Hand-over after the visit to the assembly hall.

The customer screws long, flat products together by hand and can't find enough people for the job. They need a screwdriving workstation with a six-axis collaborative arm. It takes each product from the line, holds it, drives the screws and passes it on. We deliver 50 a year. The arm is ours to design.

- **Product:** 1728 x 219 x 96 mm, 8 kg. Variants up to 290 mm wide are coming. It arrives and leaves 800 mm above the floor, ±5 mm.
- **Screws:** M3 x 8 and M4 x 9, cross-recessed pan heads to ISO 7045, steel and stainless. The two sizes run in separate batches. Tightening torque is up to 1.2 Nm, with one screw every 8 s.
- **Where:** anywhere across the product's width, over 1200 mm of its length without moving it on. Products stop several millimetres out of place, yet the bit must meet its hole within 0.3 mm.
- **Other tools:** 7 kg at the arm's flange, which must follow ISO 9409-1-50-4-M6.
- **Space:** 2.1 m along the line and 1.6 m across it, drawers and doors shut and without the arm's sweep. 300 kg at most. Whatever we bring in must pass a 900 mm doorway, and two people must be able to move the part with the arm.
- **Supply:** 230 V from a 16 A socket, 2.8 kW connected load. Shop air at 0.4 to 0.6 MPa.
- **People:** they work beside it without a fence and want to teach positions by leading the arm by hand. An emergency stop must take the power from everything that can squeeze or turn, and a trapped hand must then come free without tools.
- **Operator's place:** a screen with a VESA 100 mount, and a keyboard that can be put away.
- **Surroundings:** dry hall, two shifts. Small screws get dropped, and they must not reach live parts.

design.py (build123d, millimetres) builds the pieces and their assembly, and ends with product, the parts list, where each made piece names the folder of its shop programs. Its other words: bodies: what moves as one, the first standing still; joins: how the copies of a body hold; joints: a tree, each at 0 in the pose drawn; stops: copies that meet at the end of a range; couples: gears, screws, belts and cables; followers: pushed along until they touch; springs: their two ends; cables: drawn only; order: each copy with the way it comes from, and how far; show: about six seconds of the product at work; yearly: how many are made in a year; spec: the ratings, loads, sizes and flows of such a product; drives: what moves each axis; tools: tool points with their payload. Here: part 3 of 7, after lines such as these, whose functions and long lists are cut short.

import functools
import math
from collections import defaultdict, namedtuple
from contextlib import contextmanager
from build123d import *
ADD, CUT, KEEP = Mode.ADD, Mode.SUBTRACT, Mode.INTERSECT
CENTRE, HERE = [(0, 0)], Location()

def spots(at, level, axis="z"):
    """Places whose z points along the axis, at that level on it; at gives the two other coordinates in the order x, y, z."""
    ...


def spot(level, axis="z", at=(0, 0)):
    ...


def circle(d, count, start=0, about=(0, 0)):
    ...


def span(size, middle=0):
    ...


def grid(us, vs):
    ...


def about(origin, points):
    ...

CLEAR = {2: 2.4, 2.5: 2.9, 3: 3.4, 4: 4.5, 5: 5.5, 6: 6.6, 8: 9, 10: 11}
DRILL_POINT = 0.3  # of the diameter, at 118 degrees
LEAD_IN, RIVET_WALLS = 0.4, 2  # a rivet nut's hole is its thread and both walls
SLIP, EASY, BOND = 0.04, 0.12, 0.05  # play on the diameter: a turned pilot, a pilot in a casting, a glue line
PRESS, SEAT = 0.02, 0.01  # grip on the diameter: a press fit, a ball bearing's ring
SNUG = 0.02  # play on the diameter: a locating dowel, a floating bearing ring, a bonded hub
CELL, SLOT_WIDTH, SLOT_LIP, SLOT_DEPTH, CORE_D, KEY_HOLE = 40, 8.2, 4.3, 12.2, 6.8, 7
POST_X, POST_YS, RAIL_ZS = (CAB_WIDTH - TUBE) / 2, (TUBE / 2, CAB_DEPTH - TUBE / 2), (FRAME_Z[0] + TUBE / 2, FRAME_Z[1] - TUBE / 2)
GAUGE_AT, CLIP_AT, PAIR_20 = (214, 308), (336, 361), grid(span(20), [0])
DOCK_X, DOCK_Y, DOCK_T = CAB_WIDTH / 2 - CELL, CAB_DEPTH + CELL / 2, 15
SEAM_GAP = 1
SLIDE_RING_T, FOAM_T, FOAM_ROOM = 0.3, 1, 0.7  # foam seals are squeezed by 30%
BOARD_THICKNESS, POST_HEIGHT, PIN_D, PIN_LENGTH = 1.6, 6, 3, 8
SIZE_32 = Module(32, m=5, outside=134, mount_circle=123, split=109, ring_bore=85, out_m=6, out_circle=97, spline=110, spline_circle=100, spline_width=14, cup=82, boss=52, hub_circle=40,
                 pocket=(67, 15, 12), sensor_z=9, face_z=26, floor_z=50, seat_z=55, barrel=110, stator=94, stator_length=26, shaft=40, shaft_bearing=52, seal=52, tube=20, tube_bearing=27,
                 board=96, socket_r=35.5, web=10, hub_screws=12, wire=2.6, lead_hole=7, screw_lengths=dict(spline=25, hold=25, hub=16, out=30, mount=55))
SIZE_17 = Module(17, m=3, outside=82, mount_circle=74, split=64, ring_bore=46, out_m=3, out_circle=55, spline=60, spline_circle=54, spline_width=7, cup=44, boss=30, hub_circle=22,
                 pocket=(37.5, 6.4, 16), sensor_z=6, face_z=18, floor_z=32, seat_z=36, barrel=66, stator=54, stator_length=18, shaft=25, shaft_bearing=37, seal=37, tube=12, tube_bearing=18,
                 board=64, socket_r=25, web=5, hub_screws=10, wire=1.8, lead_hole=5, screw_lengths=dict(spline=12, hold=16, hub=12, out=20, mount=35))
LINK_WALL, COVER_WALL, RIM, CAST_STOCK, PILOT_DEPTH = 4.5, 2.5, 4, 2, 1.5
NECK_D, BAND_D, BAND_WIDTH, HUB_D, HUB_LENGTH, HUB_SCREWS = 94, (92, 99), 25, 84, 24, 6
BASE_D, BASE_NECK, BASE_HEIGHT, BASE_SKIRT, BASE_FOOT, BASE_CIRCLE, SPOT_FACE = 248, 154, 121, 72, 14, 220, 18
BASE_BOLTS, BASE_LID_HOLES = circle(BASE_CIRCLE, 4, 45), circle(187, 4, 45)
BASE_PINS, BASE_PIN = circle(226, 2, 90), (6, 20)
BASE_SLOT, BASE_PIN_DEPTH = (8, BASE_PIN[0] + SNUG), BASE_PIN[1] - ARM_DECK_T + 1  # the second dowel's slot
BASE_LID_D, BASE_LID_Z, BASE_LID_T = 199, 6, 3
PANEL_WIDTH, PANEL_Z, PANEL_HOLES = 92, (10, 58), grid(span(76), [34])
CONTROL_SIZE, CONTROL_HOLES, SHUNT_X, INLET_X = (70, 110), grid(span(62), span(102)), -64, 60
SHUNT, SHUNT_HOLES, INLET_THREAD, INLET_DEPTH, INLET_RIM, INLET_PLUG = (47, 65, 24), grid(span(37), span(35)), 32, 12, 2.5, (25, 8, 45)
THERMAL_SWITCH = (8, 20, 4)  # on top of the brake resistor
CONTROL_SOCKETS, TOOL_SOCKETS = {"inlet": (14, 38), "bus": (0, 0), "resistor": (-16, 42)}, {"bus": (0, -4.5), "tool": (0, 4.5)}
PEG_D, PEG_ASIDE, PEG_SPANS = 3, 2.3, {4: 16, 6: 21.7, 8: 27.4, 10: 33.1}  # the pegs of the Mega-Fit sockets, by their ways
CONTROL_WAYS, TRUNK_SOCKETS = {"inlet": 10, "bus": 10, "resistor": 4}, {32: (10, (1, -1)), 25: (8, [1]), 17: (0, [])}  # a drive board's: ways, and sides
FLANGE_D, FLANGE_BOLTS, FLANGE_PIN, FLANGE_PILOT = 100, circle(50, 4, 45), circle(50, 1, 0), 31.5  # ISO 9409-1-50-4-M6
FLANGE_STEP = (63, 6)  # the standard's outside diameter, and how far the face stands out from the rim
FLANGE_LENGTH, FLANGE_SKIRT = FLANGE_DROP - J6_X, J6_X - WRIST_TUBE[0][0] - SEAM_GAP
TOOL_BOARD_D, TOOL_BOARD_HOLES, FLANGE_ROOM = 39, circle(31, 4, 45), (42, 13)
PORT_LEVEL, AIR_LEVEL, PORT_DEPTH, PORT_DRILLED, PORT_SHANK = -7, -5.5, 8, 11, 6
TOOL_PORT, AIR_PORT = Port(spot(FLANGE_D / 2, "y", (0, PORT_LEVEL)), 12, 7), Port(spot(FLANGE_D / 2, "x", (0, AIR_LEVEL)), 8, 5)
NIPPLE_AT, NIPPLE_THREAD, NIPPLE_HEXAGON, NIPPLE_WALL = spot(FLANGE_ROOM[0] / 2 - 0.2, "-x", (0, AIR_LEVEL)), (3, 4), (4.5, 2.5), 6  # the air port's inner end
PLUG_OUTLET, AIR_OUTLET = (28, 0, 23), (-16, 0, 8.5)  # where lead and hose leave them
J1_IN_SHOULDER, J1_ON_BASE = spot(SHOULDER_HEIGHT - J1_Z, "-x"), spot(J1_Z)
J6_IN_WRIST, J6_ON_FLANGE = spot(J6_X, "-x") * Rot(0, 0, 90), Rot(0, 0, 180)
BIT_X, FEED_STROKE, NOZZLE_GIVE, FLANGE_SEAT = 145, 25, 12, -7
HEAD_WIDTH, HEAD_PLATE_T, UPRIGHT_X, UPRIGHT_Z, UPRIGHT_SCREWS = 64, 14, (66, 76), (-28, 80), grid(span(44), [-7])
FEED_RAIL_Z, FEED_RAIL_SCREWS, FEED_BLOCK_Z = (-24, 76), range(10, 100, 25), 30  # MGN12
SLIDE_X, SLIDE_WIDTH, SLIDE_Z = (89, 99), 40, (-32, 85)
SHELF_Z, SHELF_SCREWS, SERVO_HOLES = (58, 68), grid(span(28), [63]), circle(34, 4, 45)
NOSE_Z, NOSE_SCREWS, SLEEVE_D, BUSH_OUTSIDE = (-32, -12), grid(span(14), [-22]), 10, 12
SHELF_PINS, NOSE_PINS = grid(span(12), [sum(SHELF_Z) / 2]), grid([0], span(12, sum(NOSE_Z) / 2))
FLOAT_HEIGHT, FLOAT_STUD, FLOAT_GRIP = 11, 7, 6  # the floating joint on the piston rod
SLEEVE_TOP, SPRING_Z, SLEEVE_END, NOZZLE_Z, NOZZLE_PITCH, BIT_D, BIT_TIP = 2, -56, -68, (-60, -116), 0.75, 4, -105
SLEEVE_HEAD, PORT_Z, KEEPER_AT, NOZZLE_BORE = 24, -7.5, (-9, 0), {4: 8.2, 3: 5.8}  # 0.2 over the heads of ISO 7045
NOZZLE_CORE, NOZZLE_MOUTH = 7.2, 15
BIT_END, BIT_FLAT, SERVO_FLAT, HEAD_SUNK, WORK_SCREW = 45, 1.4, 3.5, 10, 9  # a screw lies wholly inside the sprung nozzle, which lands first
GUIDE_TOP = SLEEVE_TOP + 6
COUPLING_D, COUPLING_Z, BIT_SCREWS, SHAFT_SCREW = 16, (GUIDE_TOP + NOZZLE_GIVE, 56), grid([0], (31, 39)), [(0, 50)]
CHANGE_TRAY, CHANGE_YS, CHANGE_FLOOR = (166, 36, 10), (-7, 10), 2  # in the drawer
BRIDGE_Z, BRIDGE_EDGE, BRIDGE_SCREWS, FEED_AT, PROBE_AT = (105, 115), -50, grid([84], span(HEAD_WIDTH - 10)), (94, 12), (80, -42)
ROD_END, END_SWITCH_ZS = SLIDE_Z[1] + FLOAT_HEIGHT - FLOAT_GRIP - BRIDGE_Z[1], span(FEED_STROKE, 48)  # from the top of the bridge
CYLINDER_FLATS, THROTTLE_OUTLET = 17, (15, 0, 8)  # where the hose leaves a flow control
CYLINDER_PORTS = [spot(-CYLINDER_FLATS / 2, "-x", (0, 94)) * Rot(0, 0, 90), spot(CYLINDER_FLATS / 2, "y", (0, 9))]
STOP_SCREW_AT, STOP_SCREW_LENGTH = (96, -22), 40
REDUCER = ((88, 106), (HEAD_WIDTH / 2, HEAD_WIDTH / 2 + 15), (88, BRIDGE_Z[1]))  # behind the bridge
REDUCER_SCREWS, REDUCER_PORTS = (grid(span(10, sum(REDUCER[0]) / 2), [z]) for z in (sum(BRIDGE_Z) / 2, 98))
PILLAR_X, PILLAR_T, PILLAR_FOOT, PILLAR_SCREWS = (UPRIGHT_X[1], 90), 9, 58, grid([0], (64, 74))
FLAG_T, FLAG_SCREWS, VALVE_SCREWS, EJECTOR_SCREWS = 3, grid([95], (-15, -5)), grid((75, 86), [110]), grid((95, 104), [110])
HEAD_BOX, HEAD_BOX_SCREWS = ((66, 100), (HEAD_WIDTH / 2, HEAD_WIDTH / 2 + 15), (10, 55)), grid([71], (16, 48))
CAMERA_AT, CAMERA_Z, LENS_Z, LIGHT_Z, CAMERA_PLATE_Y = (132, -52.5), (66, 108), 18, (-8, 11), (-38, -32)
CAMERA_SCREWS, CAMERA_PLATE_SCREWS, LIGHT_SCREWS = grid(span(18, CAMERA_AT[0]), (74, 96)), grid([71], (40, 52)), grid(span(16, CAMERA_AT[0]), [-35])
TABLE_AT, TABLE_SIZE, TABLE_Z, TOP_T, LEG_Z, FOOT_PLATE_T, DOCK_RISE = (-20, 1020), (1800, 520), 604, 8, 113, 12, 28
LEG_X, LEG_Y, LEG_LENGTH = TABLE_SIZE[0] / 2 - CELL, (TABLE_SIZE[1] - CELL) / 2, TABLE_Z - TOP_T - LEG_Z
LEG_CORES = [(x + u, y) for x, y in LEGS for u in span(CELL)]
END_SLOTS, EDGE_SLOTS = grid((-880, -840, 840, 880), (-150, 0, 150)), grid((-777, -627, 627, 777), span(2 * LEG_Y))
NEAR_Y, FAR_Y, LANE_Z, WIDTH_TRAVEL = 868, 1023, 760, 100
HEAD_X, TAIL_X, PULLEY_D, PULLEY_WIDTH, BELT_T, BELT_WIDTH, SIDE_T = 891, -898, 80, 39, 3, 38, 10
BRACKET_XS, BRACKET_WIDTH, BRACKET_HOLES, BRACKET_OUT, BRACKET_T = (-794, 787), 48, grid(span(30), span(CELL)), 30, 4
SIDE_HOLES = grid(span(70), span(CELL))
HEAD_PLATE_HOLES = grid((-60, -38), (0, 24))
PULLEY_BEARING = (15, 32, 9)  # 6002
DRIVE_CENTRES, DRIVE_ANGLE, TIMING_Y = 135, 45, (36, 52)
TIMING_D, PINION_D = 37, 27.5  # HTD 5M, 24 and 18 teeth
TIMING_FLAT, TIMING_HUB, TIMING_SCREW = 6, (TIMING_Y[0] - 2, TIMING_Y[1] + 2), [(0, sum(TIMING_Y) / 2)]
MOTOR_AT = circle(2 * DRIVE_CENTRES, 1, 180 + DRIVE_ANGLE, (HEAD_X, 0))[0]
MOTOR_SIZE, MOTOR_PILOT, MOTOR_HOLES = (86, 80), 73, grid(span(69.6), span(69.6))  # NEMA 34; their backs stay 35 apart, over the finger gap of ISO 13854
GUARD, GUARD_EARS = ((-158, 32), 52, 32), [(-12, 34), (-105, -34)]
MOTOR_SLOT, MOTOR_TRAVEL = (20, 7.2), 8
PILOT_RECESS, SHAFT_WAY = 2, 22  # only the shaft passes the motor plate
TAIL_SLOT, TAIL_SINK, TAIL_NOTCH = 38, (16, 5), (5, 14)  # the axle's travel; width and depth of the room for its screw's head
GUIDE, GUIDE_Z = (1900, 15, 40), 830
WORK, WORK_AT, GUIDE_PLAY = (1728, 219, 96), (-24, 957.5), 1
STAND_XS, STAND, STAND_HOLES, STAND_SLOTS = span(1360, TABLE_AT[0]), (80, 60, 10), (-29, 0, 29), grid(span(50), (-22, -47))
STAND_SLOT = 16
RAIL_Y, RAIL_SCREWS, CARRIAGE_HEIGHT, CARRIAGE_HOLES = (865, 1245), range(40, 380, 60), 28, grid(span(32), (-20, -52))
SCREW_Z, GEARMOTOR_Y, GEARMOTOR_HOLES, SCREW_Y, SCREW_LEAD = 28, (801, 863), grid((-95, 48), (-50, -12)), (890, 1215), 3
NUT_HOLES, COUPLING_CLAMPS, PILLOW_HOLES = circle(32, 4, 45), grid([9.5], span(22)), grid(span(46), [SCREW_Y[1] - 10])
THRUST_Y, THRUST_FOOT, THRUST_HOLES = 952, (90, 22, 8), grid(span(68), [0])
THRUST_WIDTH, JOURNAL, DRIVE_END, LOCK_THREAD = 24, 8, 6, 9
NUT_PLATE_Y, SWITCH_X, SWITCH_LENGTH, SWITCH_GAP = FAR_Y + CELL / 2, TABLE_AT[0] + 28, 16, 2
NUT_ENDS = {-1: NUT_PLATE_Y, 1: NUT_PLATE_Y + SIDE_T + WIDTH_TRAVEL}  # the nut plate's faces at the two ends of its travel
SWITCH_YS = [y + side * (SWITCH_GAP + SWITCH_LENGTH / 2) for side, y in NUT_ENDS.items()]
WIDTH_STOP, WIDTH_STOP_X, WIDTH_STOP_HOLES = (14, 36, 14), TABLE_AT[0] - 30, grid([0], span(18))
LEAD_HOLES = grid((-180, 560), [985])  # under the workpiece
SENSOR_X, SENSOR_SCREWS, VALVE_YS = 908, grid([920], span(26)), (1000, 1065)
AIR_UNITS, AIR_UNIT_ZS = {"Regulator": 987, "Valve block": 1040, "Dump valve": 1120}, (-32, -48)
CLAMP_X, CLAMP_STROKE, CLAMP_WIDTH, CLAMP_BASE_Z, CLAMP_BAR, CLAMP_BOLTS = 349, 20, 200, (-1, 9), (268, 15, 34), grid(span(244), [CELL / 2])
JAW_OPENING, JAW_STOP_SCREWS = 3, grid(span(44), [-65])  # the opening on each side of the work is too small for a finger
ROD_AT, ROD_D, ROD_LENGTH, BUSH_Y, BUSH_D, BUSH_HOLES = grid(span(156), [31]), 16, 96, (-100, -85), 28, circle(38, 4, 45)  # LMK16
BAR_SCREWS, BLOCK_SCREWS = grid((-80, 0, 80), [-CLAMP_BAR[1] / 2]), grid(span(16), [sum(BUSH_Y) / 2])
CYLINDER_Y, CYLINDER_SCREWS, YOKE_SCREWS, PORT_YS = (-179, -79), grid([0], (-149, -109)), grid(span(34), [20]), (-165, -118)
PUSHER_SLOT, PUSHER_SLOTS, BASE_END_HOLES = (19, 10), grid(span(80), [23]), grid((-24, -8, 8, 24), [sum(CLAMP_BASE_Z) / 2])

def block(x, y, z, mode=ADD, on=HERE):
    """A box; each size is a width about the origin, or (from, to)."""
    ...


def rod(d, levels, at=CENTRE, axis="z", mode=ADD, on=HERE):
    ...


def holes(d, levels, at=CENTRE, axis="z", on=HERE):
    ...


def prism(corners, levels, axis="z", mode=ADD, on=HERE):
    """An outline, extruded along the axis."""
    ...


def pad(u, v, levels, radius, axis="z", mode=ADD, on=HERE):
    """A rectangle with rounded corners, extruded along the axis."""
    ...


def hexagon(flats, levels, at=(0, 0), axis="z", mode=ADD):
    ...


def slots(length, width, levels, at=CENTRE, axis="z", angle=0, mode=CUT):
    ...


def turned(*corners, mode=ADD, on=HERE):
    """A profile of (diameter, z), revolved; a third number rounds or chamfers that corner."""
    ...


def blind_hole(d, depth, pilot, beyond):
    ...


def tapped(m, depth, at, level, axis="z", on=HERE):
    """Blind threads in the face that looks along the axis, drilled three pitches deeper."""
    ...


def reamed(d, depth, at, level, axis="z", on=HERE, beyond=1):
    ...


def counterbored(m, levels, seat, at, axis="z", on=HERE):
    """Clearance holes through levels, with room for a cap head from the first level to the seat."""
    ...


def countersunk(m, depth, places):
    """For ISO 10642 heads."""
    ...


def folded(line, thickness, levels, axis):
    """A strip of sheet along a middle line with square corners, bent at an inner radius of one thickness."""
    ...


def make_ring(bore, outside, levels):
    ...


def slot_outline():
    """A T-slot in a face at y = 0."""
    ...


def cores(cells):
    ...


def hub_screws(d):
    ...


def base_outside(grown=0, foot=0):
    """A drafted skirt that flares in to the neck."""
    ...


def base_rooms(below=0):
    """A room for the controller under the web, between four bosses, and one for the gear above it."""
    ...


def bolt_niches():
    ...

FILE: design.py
def make_base():
    s = SIZE_32
    with BuildPart() as base:
        add(base_outside())
        add(base_rooms(), mode=CUT)
        add(bolt_niches(), mode=CUT)
        holes(SPOT_FACE, (BASE_FOOT, BASE_FOOT + CAST_STOCK), BASE_BOLTS)
        holes(CLEAR[10], (0, BASE_FOOT), BASE_BOLTS)
        reamed(BASE_PIN[0] + SNUG, BASE_PIN_DEPTH, BASE_PINS[:1], 0, "-z", beyond=0.3)
        slots(*BASE_SLOT, (0, BASE_PIN_DEPTH), BASE_PINS[1:], angle=90)  # it points at the first dowel, and only keeps the base from turning
        holes(BASE_LID_D + 1, (0, BASE_LID_Z))
        tapped(4, 9, BASE_LID_HOLES, BASE_LID_Z, "-z")
        turned((0, 0), (s.split, 0), (s.split, CAST_STOCK - LEAD_IN), (s.split + 2 * LEAD_IN, CAST_STOCK), (0, CAST_STOCK), mode=CUT, on=J1_ON_BASE)
        holes(s.head_face, (-s.web - CAST_STOCK, -s.web), on=J1_ON_BASE)
        holes(CLEAR[s.out_m], (-s.web, 0), s.out_holes, on=J1_ON_BASE)
        holes(PIN_D + 0.1, (-s.web - CAST_STOCK, 0), s.out_pin, on=J1_ON_BASE)
        holes(25, (100, BASE_D / 2), [(0, PANEL_HOLES[0][1])], "x")  # service port
        for p in panel_screws():
            holes(3, (-12, 0), on=p)
    return base.part


def panel_screws():
    return [Rot(0, 0, math.degrees(y / (BASE_D / 2))) * spot(BASE_D / 2 + 0.5, "x", (0, z)) for y, z in PANEL_HOLES]


def make_base_panel():
    with BuildPart() as panel:
        pad(PANEL_WIDTH, PANEL_Z, (100, 140), 10, "x")
        add(base_outside(grown=3), mode=KEEP)
        add(base_outside(), mode=CUT)
        for p in panel_screws():
            counterbored(3, (5, -5), 0, CENTRE, on=p)
    return panel.part


def make_base_lid():
    with BuildPart() as lid:
        rod(BASE_LID_D, (0, BASE_LID_T))
        holes(CLEAR[4], (0, BASE_LID_T), BASE_LID_HOLES)
        holes(3, (0, BASE_LID_T), CONTROL_HOLES + about((SHUNT_X, 0), SHUNT_HOLES))
        holes(INLET_THREAD + 0.3, (0, BASE_LID_T), [(INLET_X, 0)])
    return lid.part


def make_control_board():
    with BuildPart() as board:
        pad(*CONTROL_SIZE, (0, BOARD_THICKNESS), 3)
        holes(3.2, (0, BOARD_THICKNESS), CONTROL_HOLES)
        for name, (x, y) in CONTROL_SOCKETS.items():
            holes(PEG_D, (0, BOARD_THICKNESS), grid(span(PEG_SPANS[CONTROL_WAYS[name]], x), [y - PEG_ASIDE]))
    return board.part


def make_brake_resistor():
    width, length, height = SHUNT
    with BuildPart() as resistor:
        block(width, length, (0, 2))
        pad(27, (2, height), length, -2, "y")
        holes(CLEAR[3], (0, 2), SHUNT_HOLES)
    return resistor.part


def make_thermal_switch():
    width, length, height = THERMAL_SWITCH
    with BuildPart() as switch:
        block(width, length, (0, height))
    return switch.part


def make_base_connector():
    """Sunk in the lid, so that the arm can stand on its foot."""
    with BuildPart() as socket:
        rod(INLET_THREAD, (-INLET_DEPTH, 0))
        hexagon(36, (0, INLET_RIM))
        holes(INLET_PLUG[0], (INLET_RIM - INLET_PLUG[1] - 2, INLET_RIM))
    return socket.part


def make_arm_plug():
    thread, depth, length = INLET_PLUG
    with BuildPart() as plug:
        turned((0, -depth), (thread, -depth, -1), (thread, 0), (34, 0), (34, 20), (28, 22), (28, length, -2), (0, length))
    return plug.part


def make_socket(thread, depth, flats, height, bore=0):
    """A panel connector or fitting: a threaded shank below z = 0, a hexagon and a barrel above."""
    with BuildPart() as socket:
        rod(thread, (-depth, height))
        hexagon(flats, (0, 3))
        if bore:
            holes(bore, (-depth, height))
    return socket.part


def make_roll_hub():
    s, c = SIZE_17, -LEAD_IN
    with BuildPart() as hub:
        turned((s.ring_bore - 6, 0), (s.split, 0), (s.split, 2, c), (HUB_D - EASY, 2, c), (HUB_D - EASY, -HUB_LENGTH, -0.6),
               (s.split + 2, -HUB_LENGTH, c), (s.split + 2, -s.web), (s.ring_bore - 6, -s.web))
        holes(CLEAR[s.out_m], (-s.web, 0), s.out_holes)
        holes(PIN_D + 0.1, (-s.web, 0), s.out_pin)
        for p in hub_screws(HUB_D):
            holes(4, (-10, 0), on=p)
    return hub.part


def make_seam_band():
    """As cut; it is stretched by 2% on the forearm's neck."""
    return make_ring(*BAND_D, (0, BAND_WIDTH - 0.5))


def make_seam_ring(d):
    """Slides on the next link's face and keeps dust out."""
    return make_ring(d - 8, d - 1, (SEAM_GAP - SLIDE_RING_T, SEAM_GAP))


def make_seam_foam(d):
    """Presses the seam ring on; drawn as cut."""
    return make_ring(d - 8, d - 1, (FOAM_ROOM - FOAM_T, FOAM_ROOM))


def make_tool_flange(ports=(TOOL_PORT, AIR_PORT)):
    s, c, face, pin, sunk = SIZE_17, -LEAD_IN, -FLANGE_LENGTH, PIN_D + 0.1, PIN_LENGTH / 2 + 1
    with BuildPart() as flange:
        turned((0, -FLANGE_ROOM[1]), (FLANGE_ROOM[0], -FLANGE_ROOM[1]), (FLANGE_ROOM[0], 0), (s.split, 0), (s.split, 2, c), (s.outside + 4, 2), (s.outside + 4, FLANGE_SKIRT, c),
               (FLANGE_D, FLANGE_SKIRT, c), (FLANGE_D, face + FLANGE_STEP[1], -1.5), (FLANGE_STEP[0], face + FLANGE_STEP[1]), (FLANGE_STEP[0], face, -0.2),
               (FLANGE_PILOT, face, c), (FLANGE_PILOT, face + 4), (0, face + 4))
        counterbored(s.out_m, (face, 0), -s.web, s.out_holes)
        turned((0, 0), (pin, 0), (pin, -sunk), (0, -sunk - DRILL_POINT * pin), mode=CUT, on=J6_ON_FLANGE * Pos(*s.out_pin[0]))  # the pilot centres it, the dowel only clocks it
        tapped(6, 11, FLANGE_BOLTS, face, "-z")
        reamed(6, 6, FLANGE_PIN, face, "-z")
        tapped(2, 3.6, TOOL_BOARD_HOLES, -FLANGE_ROOM[1])
        for port in ports:
            if port is AIR_PORT:
                floor = NIPPLE_WALL - (FLANGE_D - FLANGE_ROOM[0]) / 2
                turned((0, 0), (port.bore, 0), (port.bore, floor), (0, floor - DRILL_POINT * port.bore), mode=CUT, on=port.at)
                holes(NIPPLE_THREAD[0], (-FLANGE_D / 2, 0), on=port.at)
            else:
                holes(port.bore, (-FLANGE_D / 2, 0), on=port.at)
            add(port.at * blind_hole(port.thread, PORT_DEPTH, port.thread - 1, PORT_DRILLED - PORT_DEPTH), mode=CUT)
    return flange.part


def make_tool_plug():  # M12, IEC 61076-2-113
    reach, _, level = PLUG_OUTLET
    with BuildPart() as plug:
        turned((12, 4), (16, 4, -0.5), (16, 15), (14, 15), (14, level + 7, 2), (0, level + 7), (0, 12), (12, 12))
        rod(11, (0, reach), [(0, level)], "x")
    return plug.part


def make_air_elbow():
    """A threaded stud under a push-in socket that swivels."""
    reach, _, level = AIR_OUTLET
    with BuildPart() as elbow:
        add(make_socket(AIR_PORT.thread, PORT_SHANK, 11, level + 4.5))
        rod(8.6, (reach, 4.5), [(0, level)], "x")
        holes(2.5, (-PORT_SHANK, level))
        holes(4, (reach, 2), [(0, level)], "x")
    return elbow.part


def make_hose_nipple():
    """Screwed into the wall of the flange's room, where the arm's hose is pushed over its barb."""
    (m, depth), (flats, height) = NIPPLE_THREAD, NIPPLE_HEXAGON
    with BuildPart() as nipple:
        turned((0, -depth), (m, -depth, -0.3), (m, 0), (2.2, 0), (2.2, height + 2), (2.9, height + 2), (1.9, height + 4.5), (0, height + 4.5))
        hexagon(flats, (0, height))
        holes(1.4, 4 * depth)
    return nipple.part


def make_tool_board(thickness=BOARD_THICKNESS):
    with BuildPart() as board:
        rod(TOOL_BOARD_D, (0, thickness))
        holes(2.2, (0, thickness), TOOL_BOARD_HOLES)
    return board.part

# ---- Screwdriving head ----
def make_flange_plate():
    half = HEAD_WIDTH / 2
    with BuildPart() as plate:
        prism([(-34, -half, 20), (UPRIGHT_X[0], -half), (UPRIGHT_X[0], half), (-34, half, 20)], (-HEAD_PLATE_T, 0))
        rod(FLANGE_PILOT - SLIP, (0, 3))
        counterbored(6, (-HEAD_PLATE_T, 0), FLANGE_SEAT, FLANGE_BOLTS)
        turned((0, 0), (6.1, 0), (6.1, -7), (0, -7 - DRILL_POINT * 6.1), mode=CUT, on=Pos(*FLANGE_PIN[0]))
        tapped(5, 13, UPRIGHT_SCREWS, UPRIGHT_X[0], "x")
    return plate.part


def make_upright():
    with BuildPart() as plate:
        pad(HEAD_WIDTH, UPRIGHT_Z, UPRIGHT_X, -1, "x")
        counterbored(5, UPRIGHT_X[::-1], UPRIGHT_X[0] + 4.5, UPRIGHT_SCREWS, "x")
        holes(3, UPRIGHT_X, [(0, FEED_RAIL_Z[0] + z) for z in FEED_RAIL_SCREWS], "x")
        counterbored(3, UPRIGHT_X, UPRIGHT_X[0] + 4, [p for _, y in BRIDGE_SCREWS for p in about((y, 0), PILLAR_SCREWS)], "x")
        tapped(3, 7, HEAD_BOX_SCREWS, HEAD_WIDTH / 2, "y")
        tapped(4, 9, CAMERA_PLATE_SCREWS, -HEAD_WIDTH / 2, "-y")
    return plate.part


def make_bridge_pillar():
    with BuildPart() as pillar:
        block(PILLAR_X, PILLAR_T, (PILLAR_FOOT, BRIDGE_Z[0]))
        tapped(3, 8, PILLAR_SCREWS, PILLAR_X[0], "-x")
        tapped(4, 10, [(BRIDGE_SCREWS[0][0], 0)], BRIDGE_Z[0])
    return pillar.part


def make_head_box():
    with BuildPart() as case:
        pad(*HEAD_BOX[::2], HEAD_BOX[1], 2, "y")
        holes(3.2, HEAD_BOX[1], HEAD_BOX_SCREWS, "y")
    return case.part


def make_slide_plate():
    with BuildPart() as plate:
        pad(SLIDE_WIDTH, SLIDE_Z, SLIDE_X, -1, "x")
        counterbored(3, SLIDE_X[::-1], SLIDE_X[0] + 6.5, grid(span(20), span(20, FEED_BLOCK_Z)), "x")
        counterbored(4, SLIDE_X, SLIDE_X[0] + 4.5, SHELF_SCREWS + NOSE_SCREWS, "x")
        reamed(PIN_D, PIN_LENGTH / 2, SHELF_PINS + NOSE_PINS, SLIDE_X[1], "x")
        tapped(5, FLOAT_STUD + 2, [FEED_AT], SLIDE_Z[1])
        tapped(3, 7, FLAG_SCREWS, SLIDE_Z[1])
    return plate.part


def make_servo_shelf():
    with BuildPart() as shelf:
        prism([(SLIDE_X[1], -21), (BIT_X + 22, -21, -3), (BIT_X + 22, 21, -3), (SLIDE_X[1], 21)], SHELF_Z)
        holes(26, SHELF_Z, [(BIT_X, 0)])
        holes(CLEAR[3], SHELF_Z, about((BIT_X, 0), SERVO_HOLES))
        tapped(4, 12, SHELF_SCREWS, SLIDE_X[1], "-x")
        reamed(PIN_D + SNUG, PIN_LENGTH / 2 + 1, SHELF_PINS, SLIDE_X[1], "-x")
    return shelf.part


def make_nozzle_holder():
    with BuildPart() as holder:
        prism([(SLIDE_X[1], -12), (BIT_X + 12, -12, -5), (BIT_X + 12, 12, -5), (SLIDE_X[1], 12)], NOSE_Z)
        holes(BUSH_OUTSIDE, NOSE_Z, [(BIT_X, 0)])
        reamed(PIN_D, 6, about((BIT_X, 0), [KEEPER_AT]), NOSE_Z[1])
        tapped(4, 12, NOSE_SCREWS, SLIDE_X[1], "-x")
        reamed(PIN_D + SNUG, PIN_LENGTH / 2 + 1, NOSE_PINS, SLIDE_X[1], "-x")
    return holder.part


def make_vacuum_sleeve():
    """Air is drawn from the nozzle, along the bit, and out of the side port in the head. A pin through the head keeps it from turning with the bit."""
    c = -LEAD_IN
    with BuildPart() as sleeve:
        turned((7, SLEEVE_TOP, -0.3), (SLEEVE_HEAD, SLEEVE_TOP, c), (SLEEVE_HEAD, NOSE_Z[1], c), (SLEEVE_D - SLIP, NOSE_Z[1]), (SLEEVE_D - SLIP, SPRING_Z + 4, c), (8, SPRING_Z + 4),
               (8, SLEEVE_END, -0.5), (5, SLEEVE_END), (5, SLEEVE_TOP - 6), (7, SLEEVE_TOP - 6))
        add(spot(SLEEVE_HEAD / 2, "y", (0, PORT_Z)) * blind_hole(5, 6, 4.2, 6), mode=CUT)
        holes(PIN_D + 0.3, (NOSE_Z[1], SLEEVE_TOP), [KEEPER_AT])
    return sleeve.part


def make_bit_guide():
    """Bonded into the sleeve's head, over the O-ring."""
    with BuildPart() as guide:
        turned((BIT_D, SLEEVE_TOP - 3.8), (7 - BOND, SLEEVE_TOP - 3.8, -0.3), (7 - BOND, SLEEVE_TOP), (12, SLEEVE_TOP), (12, GUIDE_TOP), (BIT_D, GUIDE_TOP))
    return guide.part


def make_nozzle(m, tapped_yet=True):
    """For screws of that thread; the head is sucked up against the bit."""
    (top, tip), bore = NOZZLE_Z, NOZZLE_BORE[m]
    with BuildPart() as nozzle:
        throat = [(bore, tip + NOZZLE_MOUTH), (NOZZLE_CORE, tip + NOZZLE_MOUTH + 0.5), (NOZZLE_CORE, top)] if bore > NOZZLE_CORE else [(bore, top)]
        turned((11, top, -LEAD_IN), (11, tip, -0.8), (bore, tip), *throat)
        if tapped_yet:
            add(spot(top) * blind_hole(8, 10, NOZZLE_CORE, 4), mode=CUT)
    return nozzle.part


def make_bit(m):
    with BuildPart() as bit:
        turned((0, BIT_TIP), (m / 4, BIT_TIP), (BIT_D - 0.06, BIT_TIP + 3), (BIT_D - 0.06, BIT_END, -0.4), (0, BIT_END))
        for k in range(4):
            block((m / 10, 3), (m / 10, 3), (BIT_TIP, BIT_TIP + 4), CUT, Rot(0, 0, 90 * k))
        block((BIT_FLAT, 4), 6, (BIT_END - 17, BIT_END), CUT)
    return bit.part


def make_bit_coupling():
    """The bit's end bears on the servo's shaft; the neck stops the sleeve."""
    low, high = COUPLING_Z
    with BuildPart() as coupling:
        turned((BIT_D, low), (10, low, -0.5), (10, low + 6), (COUPLING_D, low + 6, -1), (COUPLING_D, high, -0.5), (8, high, -0.3), (8, BIT_END), (BIT_D, BIT_END))
        holes(4, COUPLING_D, BIT_SCREWS + SHAFT_SCREW, "x")
    return coupling.part


def make_change_tray():
    """Holds the nozzle and the bit that are not in use."""
    (length, width, height), (nozzle_y, bit_y) = CHANGE_TRAY, CHANGE_YS
    with BuildPart() as tray:
        pad(length, width, (0, height), 4)
        block(NOZZLE_Z[0] - NOZZLE_Z[1] + 1, span(11.6, nozzle_y), (CHANGE_FLOOR, height), CUT)
        block(BIT_END - BIT_TIP + 1, span(BIT_D + 0.6, bit_y), (CHANGE_FLOOR, height), CUT)
        block(24, width, (CHANGE_FLOOR, height), CUT)  # for the fingers
    return tray.part


def make_servo():
    face = SHELF_Z[1]
    with BuildPart() as servo:
        rod(26 - PRESS, (face - 2, face))
        pad(42, 42, (face, face + 28), -3)
        pad(40, 40, (face + 28, face + 80), -5)
        turned((0, face + 80), (39, face + 80), (39, face + 98, 2), (0, face + 98))
        for z in (face + 58, face + 84):
            pad((15, 30), span(14, z), 18, 2, "y")
        holes(8.1, (face - 2, face + 20))
        holes(3, (face, face + 8), SERVO_HOLES)
    return servo.part


def make_servo_shaft():
    with BuildPart() as shaft:
        add(make_bar(8 - PRESS, (BIT_END, SHELF_Z[1] + 19)))
        block((SERVO_FLAT, 5), 8, (BIT_END, 57), CUT)
    return shaft.part


def make_cylinder_bridge():
    with BuildPart() as bridge:
        prism([(66, BRIDGE_EDGE), (110, BRIDGE_EDGE, -1), (110, HEAD_WIDTH / 2, -1), (80, HEAD_WIDTH / 2, -1), (80, -22, 8), (66, -47)], BRIDGE_Z)
        holes(CLEAR[4], BRIDGE_Z, BRIDGE_SCREWS)
        holes(10.2, BRIDGE_Z, [FEED_AT])
        holes(8, BRIDGE_Z, [PROBE_AT])
        holes(6, BRIDGE_Z, [STOP_SCREW_AT])
        tapped(3, 6, REDUCER_SCREWS, HEAD_WIDTH / 2, "y")
        tapped(3, 6, VALVE_SCREWS + EJECTOR_SCREWS, BRIDGE_EDGE, "-y")
    return bridge.part


def make_feed_cylinder():
    """z = 0 is the top of the bridge."""
    with BuildPart() as body:
        turned((5.05, -15), (10, -15), (10, 0), (20, 0), (20, 16), (17, 17), (17, 77), (18, 78), (18, 81), (17, 82), (18, 83), (18, 87), (21, 88), (21, 102, -1), (0, 102), (0, 70), (5.05, 70))
        for levels in ((0, 17), (87, 102)):  # spanner flats on both end caps
            with BuildPart(mode=CUT):
                block(30, 30, levels)
                block(CYLINDER_FLATS, CYLINDER_FLATS, levels, CUT)
        for port in CYLINDER_PORTS:
            holes(5, (-5, 0), on=port)
        for z in END_SWITCH_ZS:
            block(5, (8, 12), span(16, z))
    return body.part


def make_flow_control():
    """A needle throttles the air that leaves the cylinder; z = 0 is the port's face."""
    reach, _, level = THROTTLE_OUTLET
    with BuildPart() as valve:
        turned((0, -4), (5, -4, -0.4), (5, 0), (9, 0), (9, 13, -1), (3, 13), (3, 17), (5, 17), (5, 20, -0.4), (0, 20))
        rod(8, (0, reach), [(0, level)], "x")
        holes(3, (reach - 8, reach), [(0, level)], "x")
    return valve.part


def make_feed_reducer():
    x, y, z = REDUCER
    with BuildPart() as reducer:
        pad(x, z, y, 1, "y")
        rod(10, (z[0] - 14, z[0]), [(sum(x) / 2, sum(y) / 2)])
        holes(3.2, y, REDUCER_SCREWS, "y")
        holes(3, (y[1] - 8, y[1]), REDUCER_PORTS, "y")
    return reducer.part


def make_floating_joint():
    """Its socket turns, tilts and shifts 0.5 sideways in its case, so that the rail alone guides the slide."""
    with BuildPart() as coupler:
        turned((0, -FLOAT_STUD), (5, -FLOAT_STUD, -0.5), (5, 0), (0, 0))
        hexagon(12, (0, FLOAT_HEIGHT - 4))
        hexagon(8, (FLOAT_HEIGHT - 4, FLOAT_HEIGHT))
        holes(5, (FLOAT_HEIGHT - FLOAT_GRIP - 1.5, FLOAT_HEIGHT))
    return coupler.part


def make_probe():
    with BuildPart() as body:
        turned((3.05, -10), (8, -10), (8, 0), (9.5, 0), (9.5, 70), (8, 71), (8, 150, -1), (0, 150), (0, 60), (3.05, 60))
    return body.part


def make_probe_flag():
    x, y = PROBE_AT
    with BuildPart() as flag:
        prism([(SLIDE_X[1], 0, 1), (PILLAR_X[1] + 0.5, 0, 1), (PILLAR_X[1] + 0.5, y + 8, 2), (x - 5, y + 5, 2), (x - 5, y - 5, 2), (SLIDE_X[1], y - 5, 2)], (0, FLAG_T))
        holes(CLEAR[3], (0, FLAG_T), FLAG_SCREWS)
    return flag.part


def make_camera_plate():
    left, right = span(29, CAMERA_AT[0])
    with BuildPart() as plate:
        prism([(UPRIGHT_X[0], 34), (left, 34, 6), (left, LIGHT_Z[1]), (right, LIGHT_Z[1]), (right, 103), (left, 103), (left, 58, 6), (UPRIGHT_X[0], 58)], CAMERA_PLATE_Y, "y")
        holes(CLEAR[4], CAMERA_PLATE_Y, CAMERA_PLATE_SCREWS, "y")
        holes(CLEAR[3], CAMERA_PLATE_Y, CAMERA_SCREWS, "y")
        tapped(3, 7, LIGHT_SCREWS, LIGHT_Z[1], "-z")
    return plate.part


def make_camera():
    with BuildPart() as camera:
        pad(29, 29, CAMERA_Z, 1.5)
        rod(10, (CAMERA_Z[1], CAMERA_Z[1] + 40), [(-4, 0)])
        holes(25.4, (CAMERA_Z[0], CAMERA_Z[0] + 5))  # C-mount
        holes(3, (9.5, 14.5), about((-CAMERA_AT[0], 0), CAMERA_SCREWS), "y")
    return camera.part


def make_lens():
    top = CAMERA_Z[0]
    with BuildPart() as lens:
        turned((0, LENS_Z + 2), (22, LENS_Z + 2), (22, LENS_Z), (26, LENS_Z), (26, 30), (28.5, 30), (28.5, 40), (26, 41), (26, 45), (28.5, 46), (28.5, 58), (27, 59), (27, top),
               (25.4, top), (25.4, top + 4), (0, top + 4))
    return lens.part


def make_ring_light():
    with BuildPart() as light:
        turned((29, LIGHT_Z[0] + 6), (44, LIGHT_Z[0]), (49, LIGHT_Z[0]), (49, LIGHT_Z[1], -0.5), (29, LIGHT_Z[1]))
        turned((0, 23), (4, 23), (4, 30), (6, 30), (6, 34, -0.5), (0, 34), on=Rot(0, 0, 225) * spot(0, "x", (0, sum(LIGHT_Z) / 2)))  # the diffuser's thumbscrew
        counterbored(3, LIGHT_Z, LIGHT_Z[1] - 10, about((-CAMERA_AT[0], -CAMERA_AT[1]), LIGHT_SCREWS))
        holes(3, (LIGHT_Z[1] - 4, LIGHT_Z[1]), circle(39, 8)[4:] + circle(39, 1))
    return light.part


def make_feed_valve():
    with BuildPart() as valve:
        pad((64, 90), (96, 130), (BRIDGE_EDGE - 15, BRIDGE_EDGE), 1, "y")
        pad((68, 88), (62, 96), (BRIDGE_EDGE - 14, BRIDGE_EDGE), 1, "y")
        rod(10, (52, 68), grid([BRIDGE_EDGE - 7], (78, 89)), "x")
        holes(3.2, (BRIDGE_EDGE - 15, BRIDGE_EDGE), VALVE_SCREWS, "y")
    return valve.part


def make_ejector():
    with BuildPart() as ejector:
        pad((91, 109), (60, 115), (BRIDGE_EDGE - 15, BRIDGE_EDGE), 1, "y")
        rod(8, (BRIDGE_EDGE - 21, BRIDGE_EDGE - 15), grid([99], (80, 99)), "y")
        holes(3.2, (BRIDGE_EDGE - 15, BRIDGE_EDGE), EJECTOR_SCREWS, "y")
    return ejector.part


# ---- Table ----
def on_table(points):
    return [(x - TABLE_AT[0], y - TABLE_AT[1]) for x, y in points]


def width_stops():
    return [(WIDTH_STOP_X, y + side * WIDTH_STOP[1] / 2) for side, y in NUT_ENDS.items()]


def make_table_top():
    through = (-TOP_T, 0)
    with BuildPart() as top:
        pad(*TABLE_SIZE, through, 3)
        countersunk(8, TOP_T, spots(LEG_CORES, 0))
        slots(20, 10, through, END_SLOTS)
        slots(20, 10, through, EDGE_SLOTS, angle=90)
        holes(CLEAR[6], through, on_table(grid(span(2 * (POST_X - CELL)), [TABLE_AT[1] - LEG_Y])))
        holes(6, through, on_table((x + u, NEAR_Y - CELL / 2 + v) for x in STAND_XS for u, v in STAND_SLOTS))
        holes(5, through, on_table(grid(STAND_XS, [RAIL_Y[0] + y for y in RAIL_SCREWS]) + [(TABLE_AT[0] + x, y) for x, y in PILLOW_HOLES]))
        holes(CLEAR[5], through, on_table((TABLE_AT[0] + x, GEARMOTOR_Y[1] + y) for x, y in GEARMOTOR_HOLES))
        holes(5, through, on_table(about((TABLE_AT[0], THRUST_Y), THRUST_HOLES) + [p for at in width_stops() for p in about(at, WIDTH_STOP_HOLES)]))
        holes(3, through, on_table(p for y in SWITCH_YS for p in about((SWITCH_X, y), PAIR_20)))
        holes(50, through, on_table(LEAD_HOLES))
    return top.part


def make_foot_plate():
    with BuildPart() as plate:
        pad(2 * CELL - 2, CELL - 2, (-FOOT_PLATE_T, 0), -2)
        counterbored(8, (-FOOT_PLATE_T, 0), -4, cores(2))
        holes(12, (-FOOT_PLATE_T, 0))
    return plate.part


def make_table_foot():
    with BuildPart() as foot:
        turned((0, 0), (100, 0, -1), (100, 8), (96, 9), (100, 10), (100, 18, -2), (56, 18), (30, 31), (12, 31), (12, 135), (0, 135))
        hexagon(19, (31, 38))
        holes(11, (0, 20), grid([0], span(72)))
    return foot.part


def make_dock_bracket():
    reach = TABLE_AT[1] - LEG_Y - DOCK_Y - CELL / 2
    with BuildPart() as bracket:
        folded([(2, DOCK_RISE + 12), (2, 2), (reach + 12, 2)], 4, 30, "x")
        holes(CLEAR[6], (0, 4), [(0, DOCK_RISE)], "y")
        holes(CLEAR[6], (0, 4), [(0, reach)])
    return bracket.part


def make_stand(lift, slotted=True):
    """An angle with a gusset; y = 0 lies on the beam. The far ones are shorter by their carriages."""
    (width, depth, t), holes_z = STAND, LANE_Z - CELL / 2 - TABLE_Z - lift
    with BuildPart() as stand:
        prism([(0, 0), (0, holes_z + 14), (-t, holes_z + 14), (-t, t, 5.5), (-depth, t), (-depth, 0)], width, "x")
        prism([(-depth, 0), (-depth, t), (-t, holes_z - 16), (-t, 0)], 8, "x")
        holes(CLEAR[6], (-t, 0), grid(STAND_HOLES, [holes_z]), "y")
        if lift:
            holes(CLEAR[5], (0, t), CARRIAGE_HOLES)
        elif slotted:
            slots(STAND_SLOT, CLEAR[6], (0, t + 0.5), STAND_SLOTS, angle=90)
    return stand.part


def make_linear_rail(width, height, length, m, at):
    """Lies along y on z = 0, with a raceway in each flank."""
    half = [(width / 2, 0), (width / 2, 0.5 * height), (width / 2 - 1.5, 0.65 * height), (width / 2, 0.8 * height), (width / 2, height)]
    with BuildPart() as rail:
        prism(half + [(-u, v) for u, v in half[::-1]], (0, length), "y")
        counterbored(m, (height, 0), height - m - 0.5, grid([0], at))
    return rail.part


def make_carriage(rail_width, rail_height, width, height, length, m, pitch):
    half = [(rail_width / 2 + 0.03 - dent, share * rail_height) for dent, share in ((0, 0), (0, 0.5), (1.5, 0.65), (0, 0.8), (0, 1.02))]
    with BuildPart() as carriage:
        pad(width, (0.3 * rail_height, height), length, -1, "y")
        prism(half + [(-u, v) for u, v in half[::-1]], length, "y", CUT)
        holes(m, (height - 1.5 * m, height), grid(span(pitch), span(pitch)))
    return carriage.part


def make_width_gearmotor():
    """y = 0 is its output face."""
    with BuildPart() as case:
        pad((-110, 63), (GEARMOTOR_Y[0] - GEARMOTOR_Y[1], 0), (-SCREW_Z, 29), 1)
        holes(12.1, (-30, 0), axis="y")
        holes(5, (-SCREW_Z, 10 - SCREW_Z), GEARMOTOR_HOLES)
    return case.part


def make_bar(d, levels):
    """A bought round shaft, rod or screw."""
    with BuildPart() as bar:
        turned((0, levels[0]), (d, levels[0], -0.5), (d, levels[1], -0.5), (0, levels[1]))
    return bar.part


def make_width_coupling():
    with BuildPart() as coupling:
        add(make_ring(DRIVE_END, 30, (-20, 20)))
        holes(12, (-20, 0))
        block((0, 15), 1.2, 40, CUT)
        counterbored(4, (15, 0), 4, COUPLING_CLAMPS, "y")
        holes(4, (-15, 0), COUPLING_CLAMPS, "y")
    return coupling.part


def make_lead_nut():
    with BuildPart() as nut:
        turned((12.1, -14), (21.9, -14, -0.5), (21.9, SIDE_T), (42, SIDE_T), (42, SIDE_T + 5), (12.1, SIDE_T + 5))
        holes(CLEAR[4], (SIDE_T, SIDE_T + 5), NUT_HOLES)
    return nut.part


def make_nut_plate():
    top = LANE_Z - CELL / 2 - TABLE_Z - SCREW_Z
    with BuildPart() as plate:
        pad(70, (-22, top + 12), (0, SIDE_T), 4, "y")
        holes(22, (0, SIDE_T), axis="y")
        holes(4, (0, SIDE_T), NUT_HOLES, "y")
        holes(CLEAR[6], (0, SIDE_T), grid(span(44), [top]), "y")
    return plate.part


def make_pillow_block():
    with BuildPart() as pillow:
        block(60, 16, (-SCREW_Z, 8 - SCREW_Z))
        pad(32, (-SCREW_Z, 16), 16, 3, "y")
        holes(JOURNAL + 0.05, 16, axis="y")
        holes(CLEAR[5], (-SCREW_Z, 0), [(x, 0) for x, _ in PILLOW_HOLES])
    return pillow.part


def make_home_switch():
    """It looks along y."""
    with BuildPart() as switch:
        pad(30, SWITCH_LENGTH, (0, 4), 2)
        block(12, SWITCH_LENGTH, (4, 16))
        holes(CLEAR[3], (0, 4), PAIR_20)
    return switch.part


def make_width_stop():
    width, length, height = WIDTH_STOP
    with BuildPart() as stop:
        pad(width, length, (0, height), -1)
        holes(CLEAR[5], (0, height), WIDTH_STOP_HOLES)
    return stop.part


def make_lead_screw():
    """z = 0 is the middle of the fixed bearing. From the motor: the coupling's end, the lock nut's thread, a journal, the Tr12x3, and a journal that floats."""
    (start, end), half = (y - THRUST_Y for y in SCREW_Y), THRUST_WIDTH / 2
    with BuildPart() as screw:
        turned((0, start), (DRIVE_END, start, -0.5), (DRIVE_END, -half - LOCK_THREAD), (JOURNAL, -half - LOCK_THREAD, -0.5), (JOURNAL, half), (12, half), (12, end - 20),
               (JOURNAL, end - 20), (JOURNAL, end, -0.5), (0, end))
    return screw.part


def make_fixed_bearing():
    """A block with a pair of angular contact bearings, which take the screw's thrust both ways."""
    length, width, height = THRUST_FOOT
    with BuildPart() as housing:
        pad(length, width, (-SCREW_Z, height - SCREW_Z), 2)
        pad(40, (-SCREW_Z, 18), width, 3, "y")
        holes(13.06, width, axis="y")
        holes(16.06, 12, axis="y")
        holes(CLEAR[5], (-SCREW_Z, 0), THRUST_HOLES)
    return housing.part


def make_fixed_bearing_inner():
    with BuildPart() as rings:
        add(make_ring(JOURNAL + SEAT, 13, THRUST_WIDTH))
        add(make_ring(12, 16, 11.94))
    return rings.part


# ---- Lanes ----
def side_holes(x):
    holes(CLEAR[6], SIDE_T, about((x, 0), SIDE_HOLES), "y")
    holes(5, SIDE_T, about((x, 0), BRACKET_HOLES), "y")


def make_tail_plate():
    """The slot lets the tail pulley be drawn back to tension the belt."""
    r, end = PULLEY_D / 2, BRACKET_XS[0] - TAIL_X + 45
    with BuildPart() as plate:
        prism([(-r, -r, r - 0.5), (end, -r, 3), (end, r, 3), (-r, r, r - 0.5)], SIDE_T, "y")
        pad(span(2 * TAIL_NOTCH[0], -r), TAIL_NOTCH[1], SIDE_T, 2, "y", CUT)
        slots(TAIL_SLOT + CLEAR[8], CLEAR[8], SIDE_T, axis="y")
        slots(TAIL_SLOT + TAIL_SINK[0], TAIL_SINK[0], (SIDE_T / 2 - TAIL_SINK[1], SIDE_T / 2), axis="y")
        side_holes(BRACKET_XS[0] - TAIL_X)
    return plate.part


def make_head_plate():
    r, end = PULLEY_D / 2, BRACKET_XS[1] - HEAD_X - 50
    with BuildPart() as plate:
        prism([(r, -r, r - 0.5), (r, r, r - 0.5), (end, r, 3), (end, -r, 3)], SIDE_T, "y")
        holes(PULLEY_BEARING[1] + SLIP, SIDE_T, axis="y")
        side_holes(BRACKET_XS[1] - HEAD_X)
        holes(3, SIDE_T, about((-HEAD_X, 0), SENSOR_SCREWS), "y")
        holes(4.2, SIDE_T, HEAD_PLATE_HOLES, "y")
    return plate.part


def guard_screws():
    return [tuple(Vector(*ear).rotate(Axis.Z, DRIVE_ANGLE))[:2] for ear in GUARD_EARS]


def make_motor_plate(side):
    """It is the back wall of the belt guard, which lies toward that side; the motor's pilot slides in a recess on the other."""
    r, end, motor = PULLEY_D / 2, BRACKET_XS[1] - HEAD_X - 50, (MOTOR_AT[0] - HEAD_X, MOTOR_AT[1])
    foot, edge, slope = TABLE_Z + 4 - LANE_Z, -43, math.radians(DRIVE_ANGLE)
    drop = GUARD[1] / 2 / math.cos(slope)
    gusset = [(edge, edge * math.tan(slope) - drop, 6), ((drop - r) / math.tan(slope), -r, 6)]  # behind the guard
    with BuildPart() as plate:
        prism([(r, -r, r - 0.5), (r, r, r - 0.5), (end, r, 3), (end, foot, -4), (edge, foot, -4), *gusset], SIDE_T, "y")
        holes(PULLEY_BEARING[1] + SLIP, SIDE_T, axis="y")
        side_holes(BRACKET_XS[1] - HEAD_X)
        if side:
            slots(MOTOR_PILOT + 1 + MOTOR_TRAVEL, MOTOR_PILOT + 1, (-side * SIDE_T / 2, side * (PILOT_RECESS - SIDE_T / 2)), [motor], "y", 90)
        slots(SHAFT_WAY + MOTOR_TRAVEL, SHAFT_WAY, SIDE_T, [motor], "y", 90)
        slots(*MOTOR_SLOT, SIDE_T, about(motor, MOTOR_HOLES), "y", 90)
        holes(4, SIDE_T, guard_screws(), "y")
    return plate.part


def crown(half):
    """A pulley's face falls off to both edges, which keeps the belt in the middle."""
    return [(PULLEY_D - 0.6, -half, -0.5), (PULLEY_D, -10), (PULLEY_D, 10), (PULLEY_D - 0.6, half, -0.5)]


def make_drive_pulley():
    half = PULLEY_WIDTH / 2
    with BuildPart() as pulley:
        turned((20, -half, -1), *crown(half), (20, half, -1))
    return pulley.part


def make_drive_shaft():
    """Pressed into the pulley; its shoulders lie between the two bearings, and its long end takes the timing pulley."""
    half, journal = CELL / 2, PULLEY_BEARING[0] + SEAT
    with BuildPart() as shaft:
        turned((0, -half - SIDE_T), (journal, -half - SIDE_T, -0.5), (journal, -half), (20 + 2 * PRESS, -half, -0.5), (20 + 2 * PRESS, half, -0.5), (journal, half),
               (journal, TIMING_Y[0] - 2), (14 - PRESS, TIMING_Y[0] - 2), (14 - PRESS, TIMING_Y[1] + 2, -0.5), (0, TIMING_Y[1] + 2))
        block((TIMING_FLAT, 8), 14, TIMING_HUB, CUT)
    return shaft.part


def make_tail_pulley():
    half, (_, seat, width) = PULLEY_WIDTH / 2, PULLEY_BEARING
    seat, floor = seat - SEAT, half - width
    with BuildPart() as pulley:
        turned((seat, -half, -0.5), *crown(half), (seat, half, -0.5), (seat, floor), (seat - 4, floor), (seat - 4, -floor), (seat, -floor))
    return pulley.part


def make_tail_axle():
    with BuildPart() as axle:
        add(make_bar(PULLEY_BEARING[0] + SEAT, span(CELL)))
        tapped(8, 13, CENTRE, CELL / 2)
        tapped(8, 13, CENTRE, -CELL / 2, "-z")
    return axle.part


def make_belt(centres, d, t, width):
    with BuildPart() as belt:
        slots(centres + d + 2 * t, d + 2 * t, width, [(-centres / 2, 0)], "y", mode=ADD)
        slots(centres + d, d, width, [(-centres / 2, 0)], "y")
    return belt.part


def make_timing_belt(t, width):
    lean = (PINION_D - TIMING_D) / 2 / DRIVE_CENTRES
    with BuildPart() as belt:
        for grown, mode in ((t, ADD), (0, CUT)):
            wheels = [(0, TIMING_D / 2 + grown), (-DRIVE_CENTRES, PINION_D / 2 + grown)]
            run = [(x + r * lean, r * math.sqrt(1 - lean**2)) for x, r in wheels]
            with BuildSketch(Plane.XZ):
                with BuildLine():
                    for (x, r), (u, v), way in zip(wheels, run, (1, -1)):
                        ThreePointArc((u, v), (x + way * r, 0), (u, -v))
                        Line(*((a, way * b) for a, b in run))
                make_face()
            extrude(amount=width / 2, both=True, mode=mode)
    return belt.part


def make_timing_pulley(d):
    low, high = TIMING_Y
    with BuildPart() as pulley:
        turned((14, low - 2, -0.4), (d + 5, low - 2), (d + 5, low), (d, low), (d, high), (d + 5, high), (d + 5, high + 2), (14, high + 2))
        holes(5, (0, d), TIMING_SCREW, "x")
    return pulley.part


def make_belt_motor():
    """z is the distance from the beam's middle."""
    face = CELL / 2
    with BuildPart() as motor:
        pad(MOTOR_SIZE[0], MOTOR_SIZE[0], (face - MOTOR_SIZE[1], face), -3)
        rod(MOTOR_PILOT, (face, face + 1.6))
        holes(14.1, (-20, face + 2))
        holes(6, (face - 12, face), MOTOR_HOLES)
    return motor.part


def make_belt_motor_shaft():
    with BuildPart() as shaft:
        add(make_bar(14 - PRESS, (-19, TIMING_HUB[1])))
        block((TIMING_FLAT, 8), 14, TIMING_HUB, CUT)
    return shaft.part


def make_belt_guard(side):
    """Open toward the motor plate at y = 0; x runs from the motor up to the pulley."""
    length, width, depth = GUARD
    with BuildPart() as guard:
        pad(length, width, (0, side * depth), 2, "y")
        slots(24, 16, (0, side * 3), [(x, z - math.copysign(4, z)) for x, z in GUARD_EARS], "y", 90, ADD)
        block((length[0] + 2, length[1] - 2), (0, side * (depth - 2)), width - 4, CUT)
        holes(CLEAR[4], (0, side * 3), GUARD_EARS, "y")
    return guard.part


def make_guide_bracket():
    with BuildPart() as bracket:
        folded(about((-BRACKET_T / 2, 0), [(0, -35), (0, 39), (-BRACKET_OUT, 39), (-BRACKET_OUT, 113)]), BRACKET_T, BRACKET_WIDTH, "x")
        holes(CLEAR[5], (-BRACKET_T, 0), BRACKET_HOLES, "y")
        holes(16, (-BRACKET_T, 0), grid([0], span(CELL)), "y")
        slots(46, CLEAR[6], (-BRACKET_OUT - BRACKET_T, -BRACKET_OUT), [(0, 79)], "y", 90)
    return bracket.part


def guide_section():
    with BuildSketch() as section:
        with Locations((0, -GUIDE[1] / 2)):
            RectangleRounded(GUIDE[2], GUIDE[1], 1.5)
        add(slot_outline(), mode=CUT)
        with Locations(*grid(span(30), [-GUIDE[1] / 2])):
            Rectangle(6, 10, mode=CUT)
    return section.face()

def make_side_guide():
    with BuildPart() as guide:
        extrude(guide_section(), GUIDE[0] / 2, both=True)
    return guide.part


def make_workpiece():
    with BuildPart() as work:
        block(WORK[0], WORK[1], (0, WORK[2]))
    return work.part


def make_sensor_bracket():
    with BuildPart() as bracket:
        folded([(20, 1.5), (0.5, 1.5), (0.5, 34)], 3, (-20, 36), "z")
        holes(CLEAR[3], (0, 3), about((-SENSOR_X, 0), SENSOR_SCREWS), "y")
        holes(3, (-1, 2), grid([26], (0, 25)), "x")
    return bracket.part


def make_product_sensor():
    with BuildPart() as sensor:
        pad((10, 32), (-10, 36), (2, 13), 1.5, "x")
        holes(3.2, (2, 13), grid([26], (0, 25)), "x")
    return sensor.part


def make_sensor_window():
    with BuildPart() as lens:
        pad((3, 12), (12, 30), (36, 38), 1.5)
    return lens.part


def make_valve_plate():
    with BuildPart() as plate:
        pad((VALVE_YS[0] - 30, AIR_UNITS["Dump valve"] + 25), (-58, 12), (-3, 0), 3, "x")
        holes(CLEAR[6], (-3, 0), grid(VALVE_YS, [0]), "x")
        holes(CLEAR[4], (-3, 0), grid(AIR_UNITS.values(), AIR_UNIT_ZS), "x")
    return plate.part


def make_valve_block():
    with BuildPart() as valves:
        block((-36, 0), 72, (-58, -24))
        for y in (-24, 0, 24):
            pad((-32, 0), span(22, y), (-92, -58), 2)
        holes(4, (-9, 0), grid([0], AIR_UNIT_ZS), "x")
    return valves.part


def make_dump_valve():
    """Without current it shuts the supply and lets the air out of all that follows, through its silencer."""
    with BuildPart() as valve:
        pad((-36, 0), 50, (-58, -24), 2)
        pad((-32, -4), (25, 60), (-54, -28), 2)
        rod(14, (-24, 10), [(-20, 0)])
        holes(4, (-9, 0), grid([0], AIR_UNIT_ZS), "x")
    return valve.part


def make_regulator():
    with BuildPart() as regulator:
        pad((-32, 0), 28, (-82, -24), 2)
        for x, y in ((-24, -8), (-8, -8), (-8, 8)):
            turned((0, -82), (9, -82), (9, -104), (14, -106), (14, -124), (10, -126), (10, -134), (0, -134), on=Pos(x, y))
        holes(4, (-9, 0), grid([0], AIR_UNIT_ZS), "x")
    return regulator.part


# ---- Side clamps ----
def make_clamp_bar():
    length, t, top = CLAMP_BAR
    with BuildPart() as bar:
        pad(length, (CLAMP_BASE_Z[1], top), (-t, 0), -1, "y")
        slots(14, CLEAR[6], (-t, 0), [(x, z + 1.5) for x, z in CLAMP_BOLTS], "y", 90)
        tapped(5, 11, BAR_SCREWS, CLAMP_BASE_Z[1], "-z")
    return bar.part


def make_clamp_base():
    half, end, tail = CLAMP_WIDTH / 2, BUSH_Y[0] - 7, CYLINDER_Y[0] - 12
    with BuildPart() as base:
        side = [(half, 0, 2), (half, end, 2), (31, end, 8), (31, tail, 2)]
        prism(side + [(-x, y, r) for x, y, r in side[::-1]], CLAMP_BASE_Z)
        holes(CLEAR[5], CLAMP_BASE_Z, BAR_SCREWS)
        holes(CLEAR[4], CLAMP_BASE_Z, [p for x, _ in ROD_AT for p in about((x, 0), BLOCK_SCREWS)])
        holes(4, CLAMP_BASE_Z, CYLINDER_SCREWS)
        holes(CLEAR[4], CLAMP_BASE_Z, JAW_STOP_SCREWS)
        tapped(4, 8, BASE_END_HOLES, tail, "-y")
    return base.part
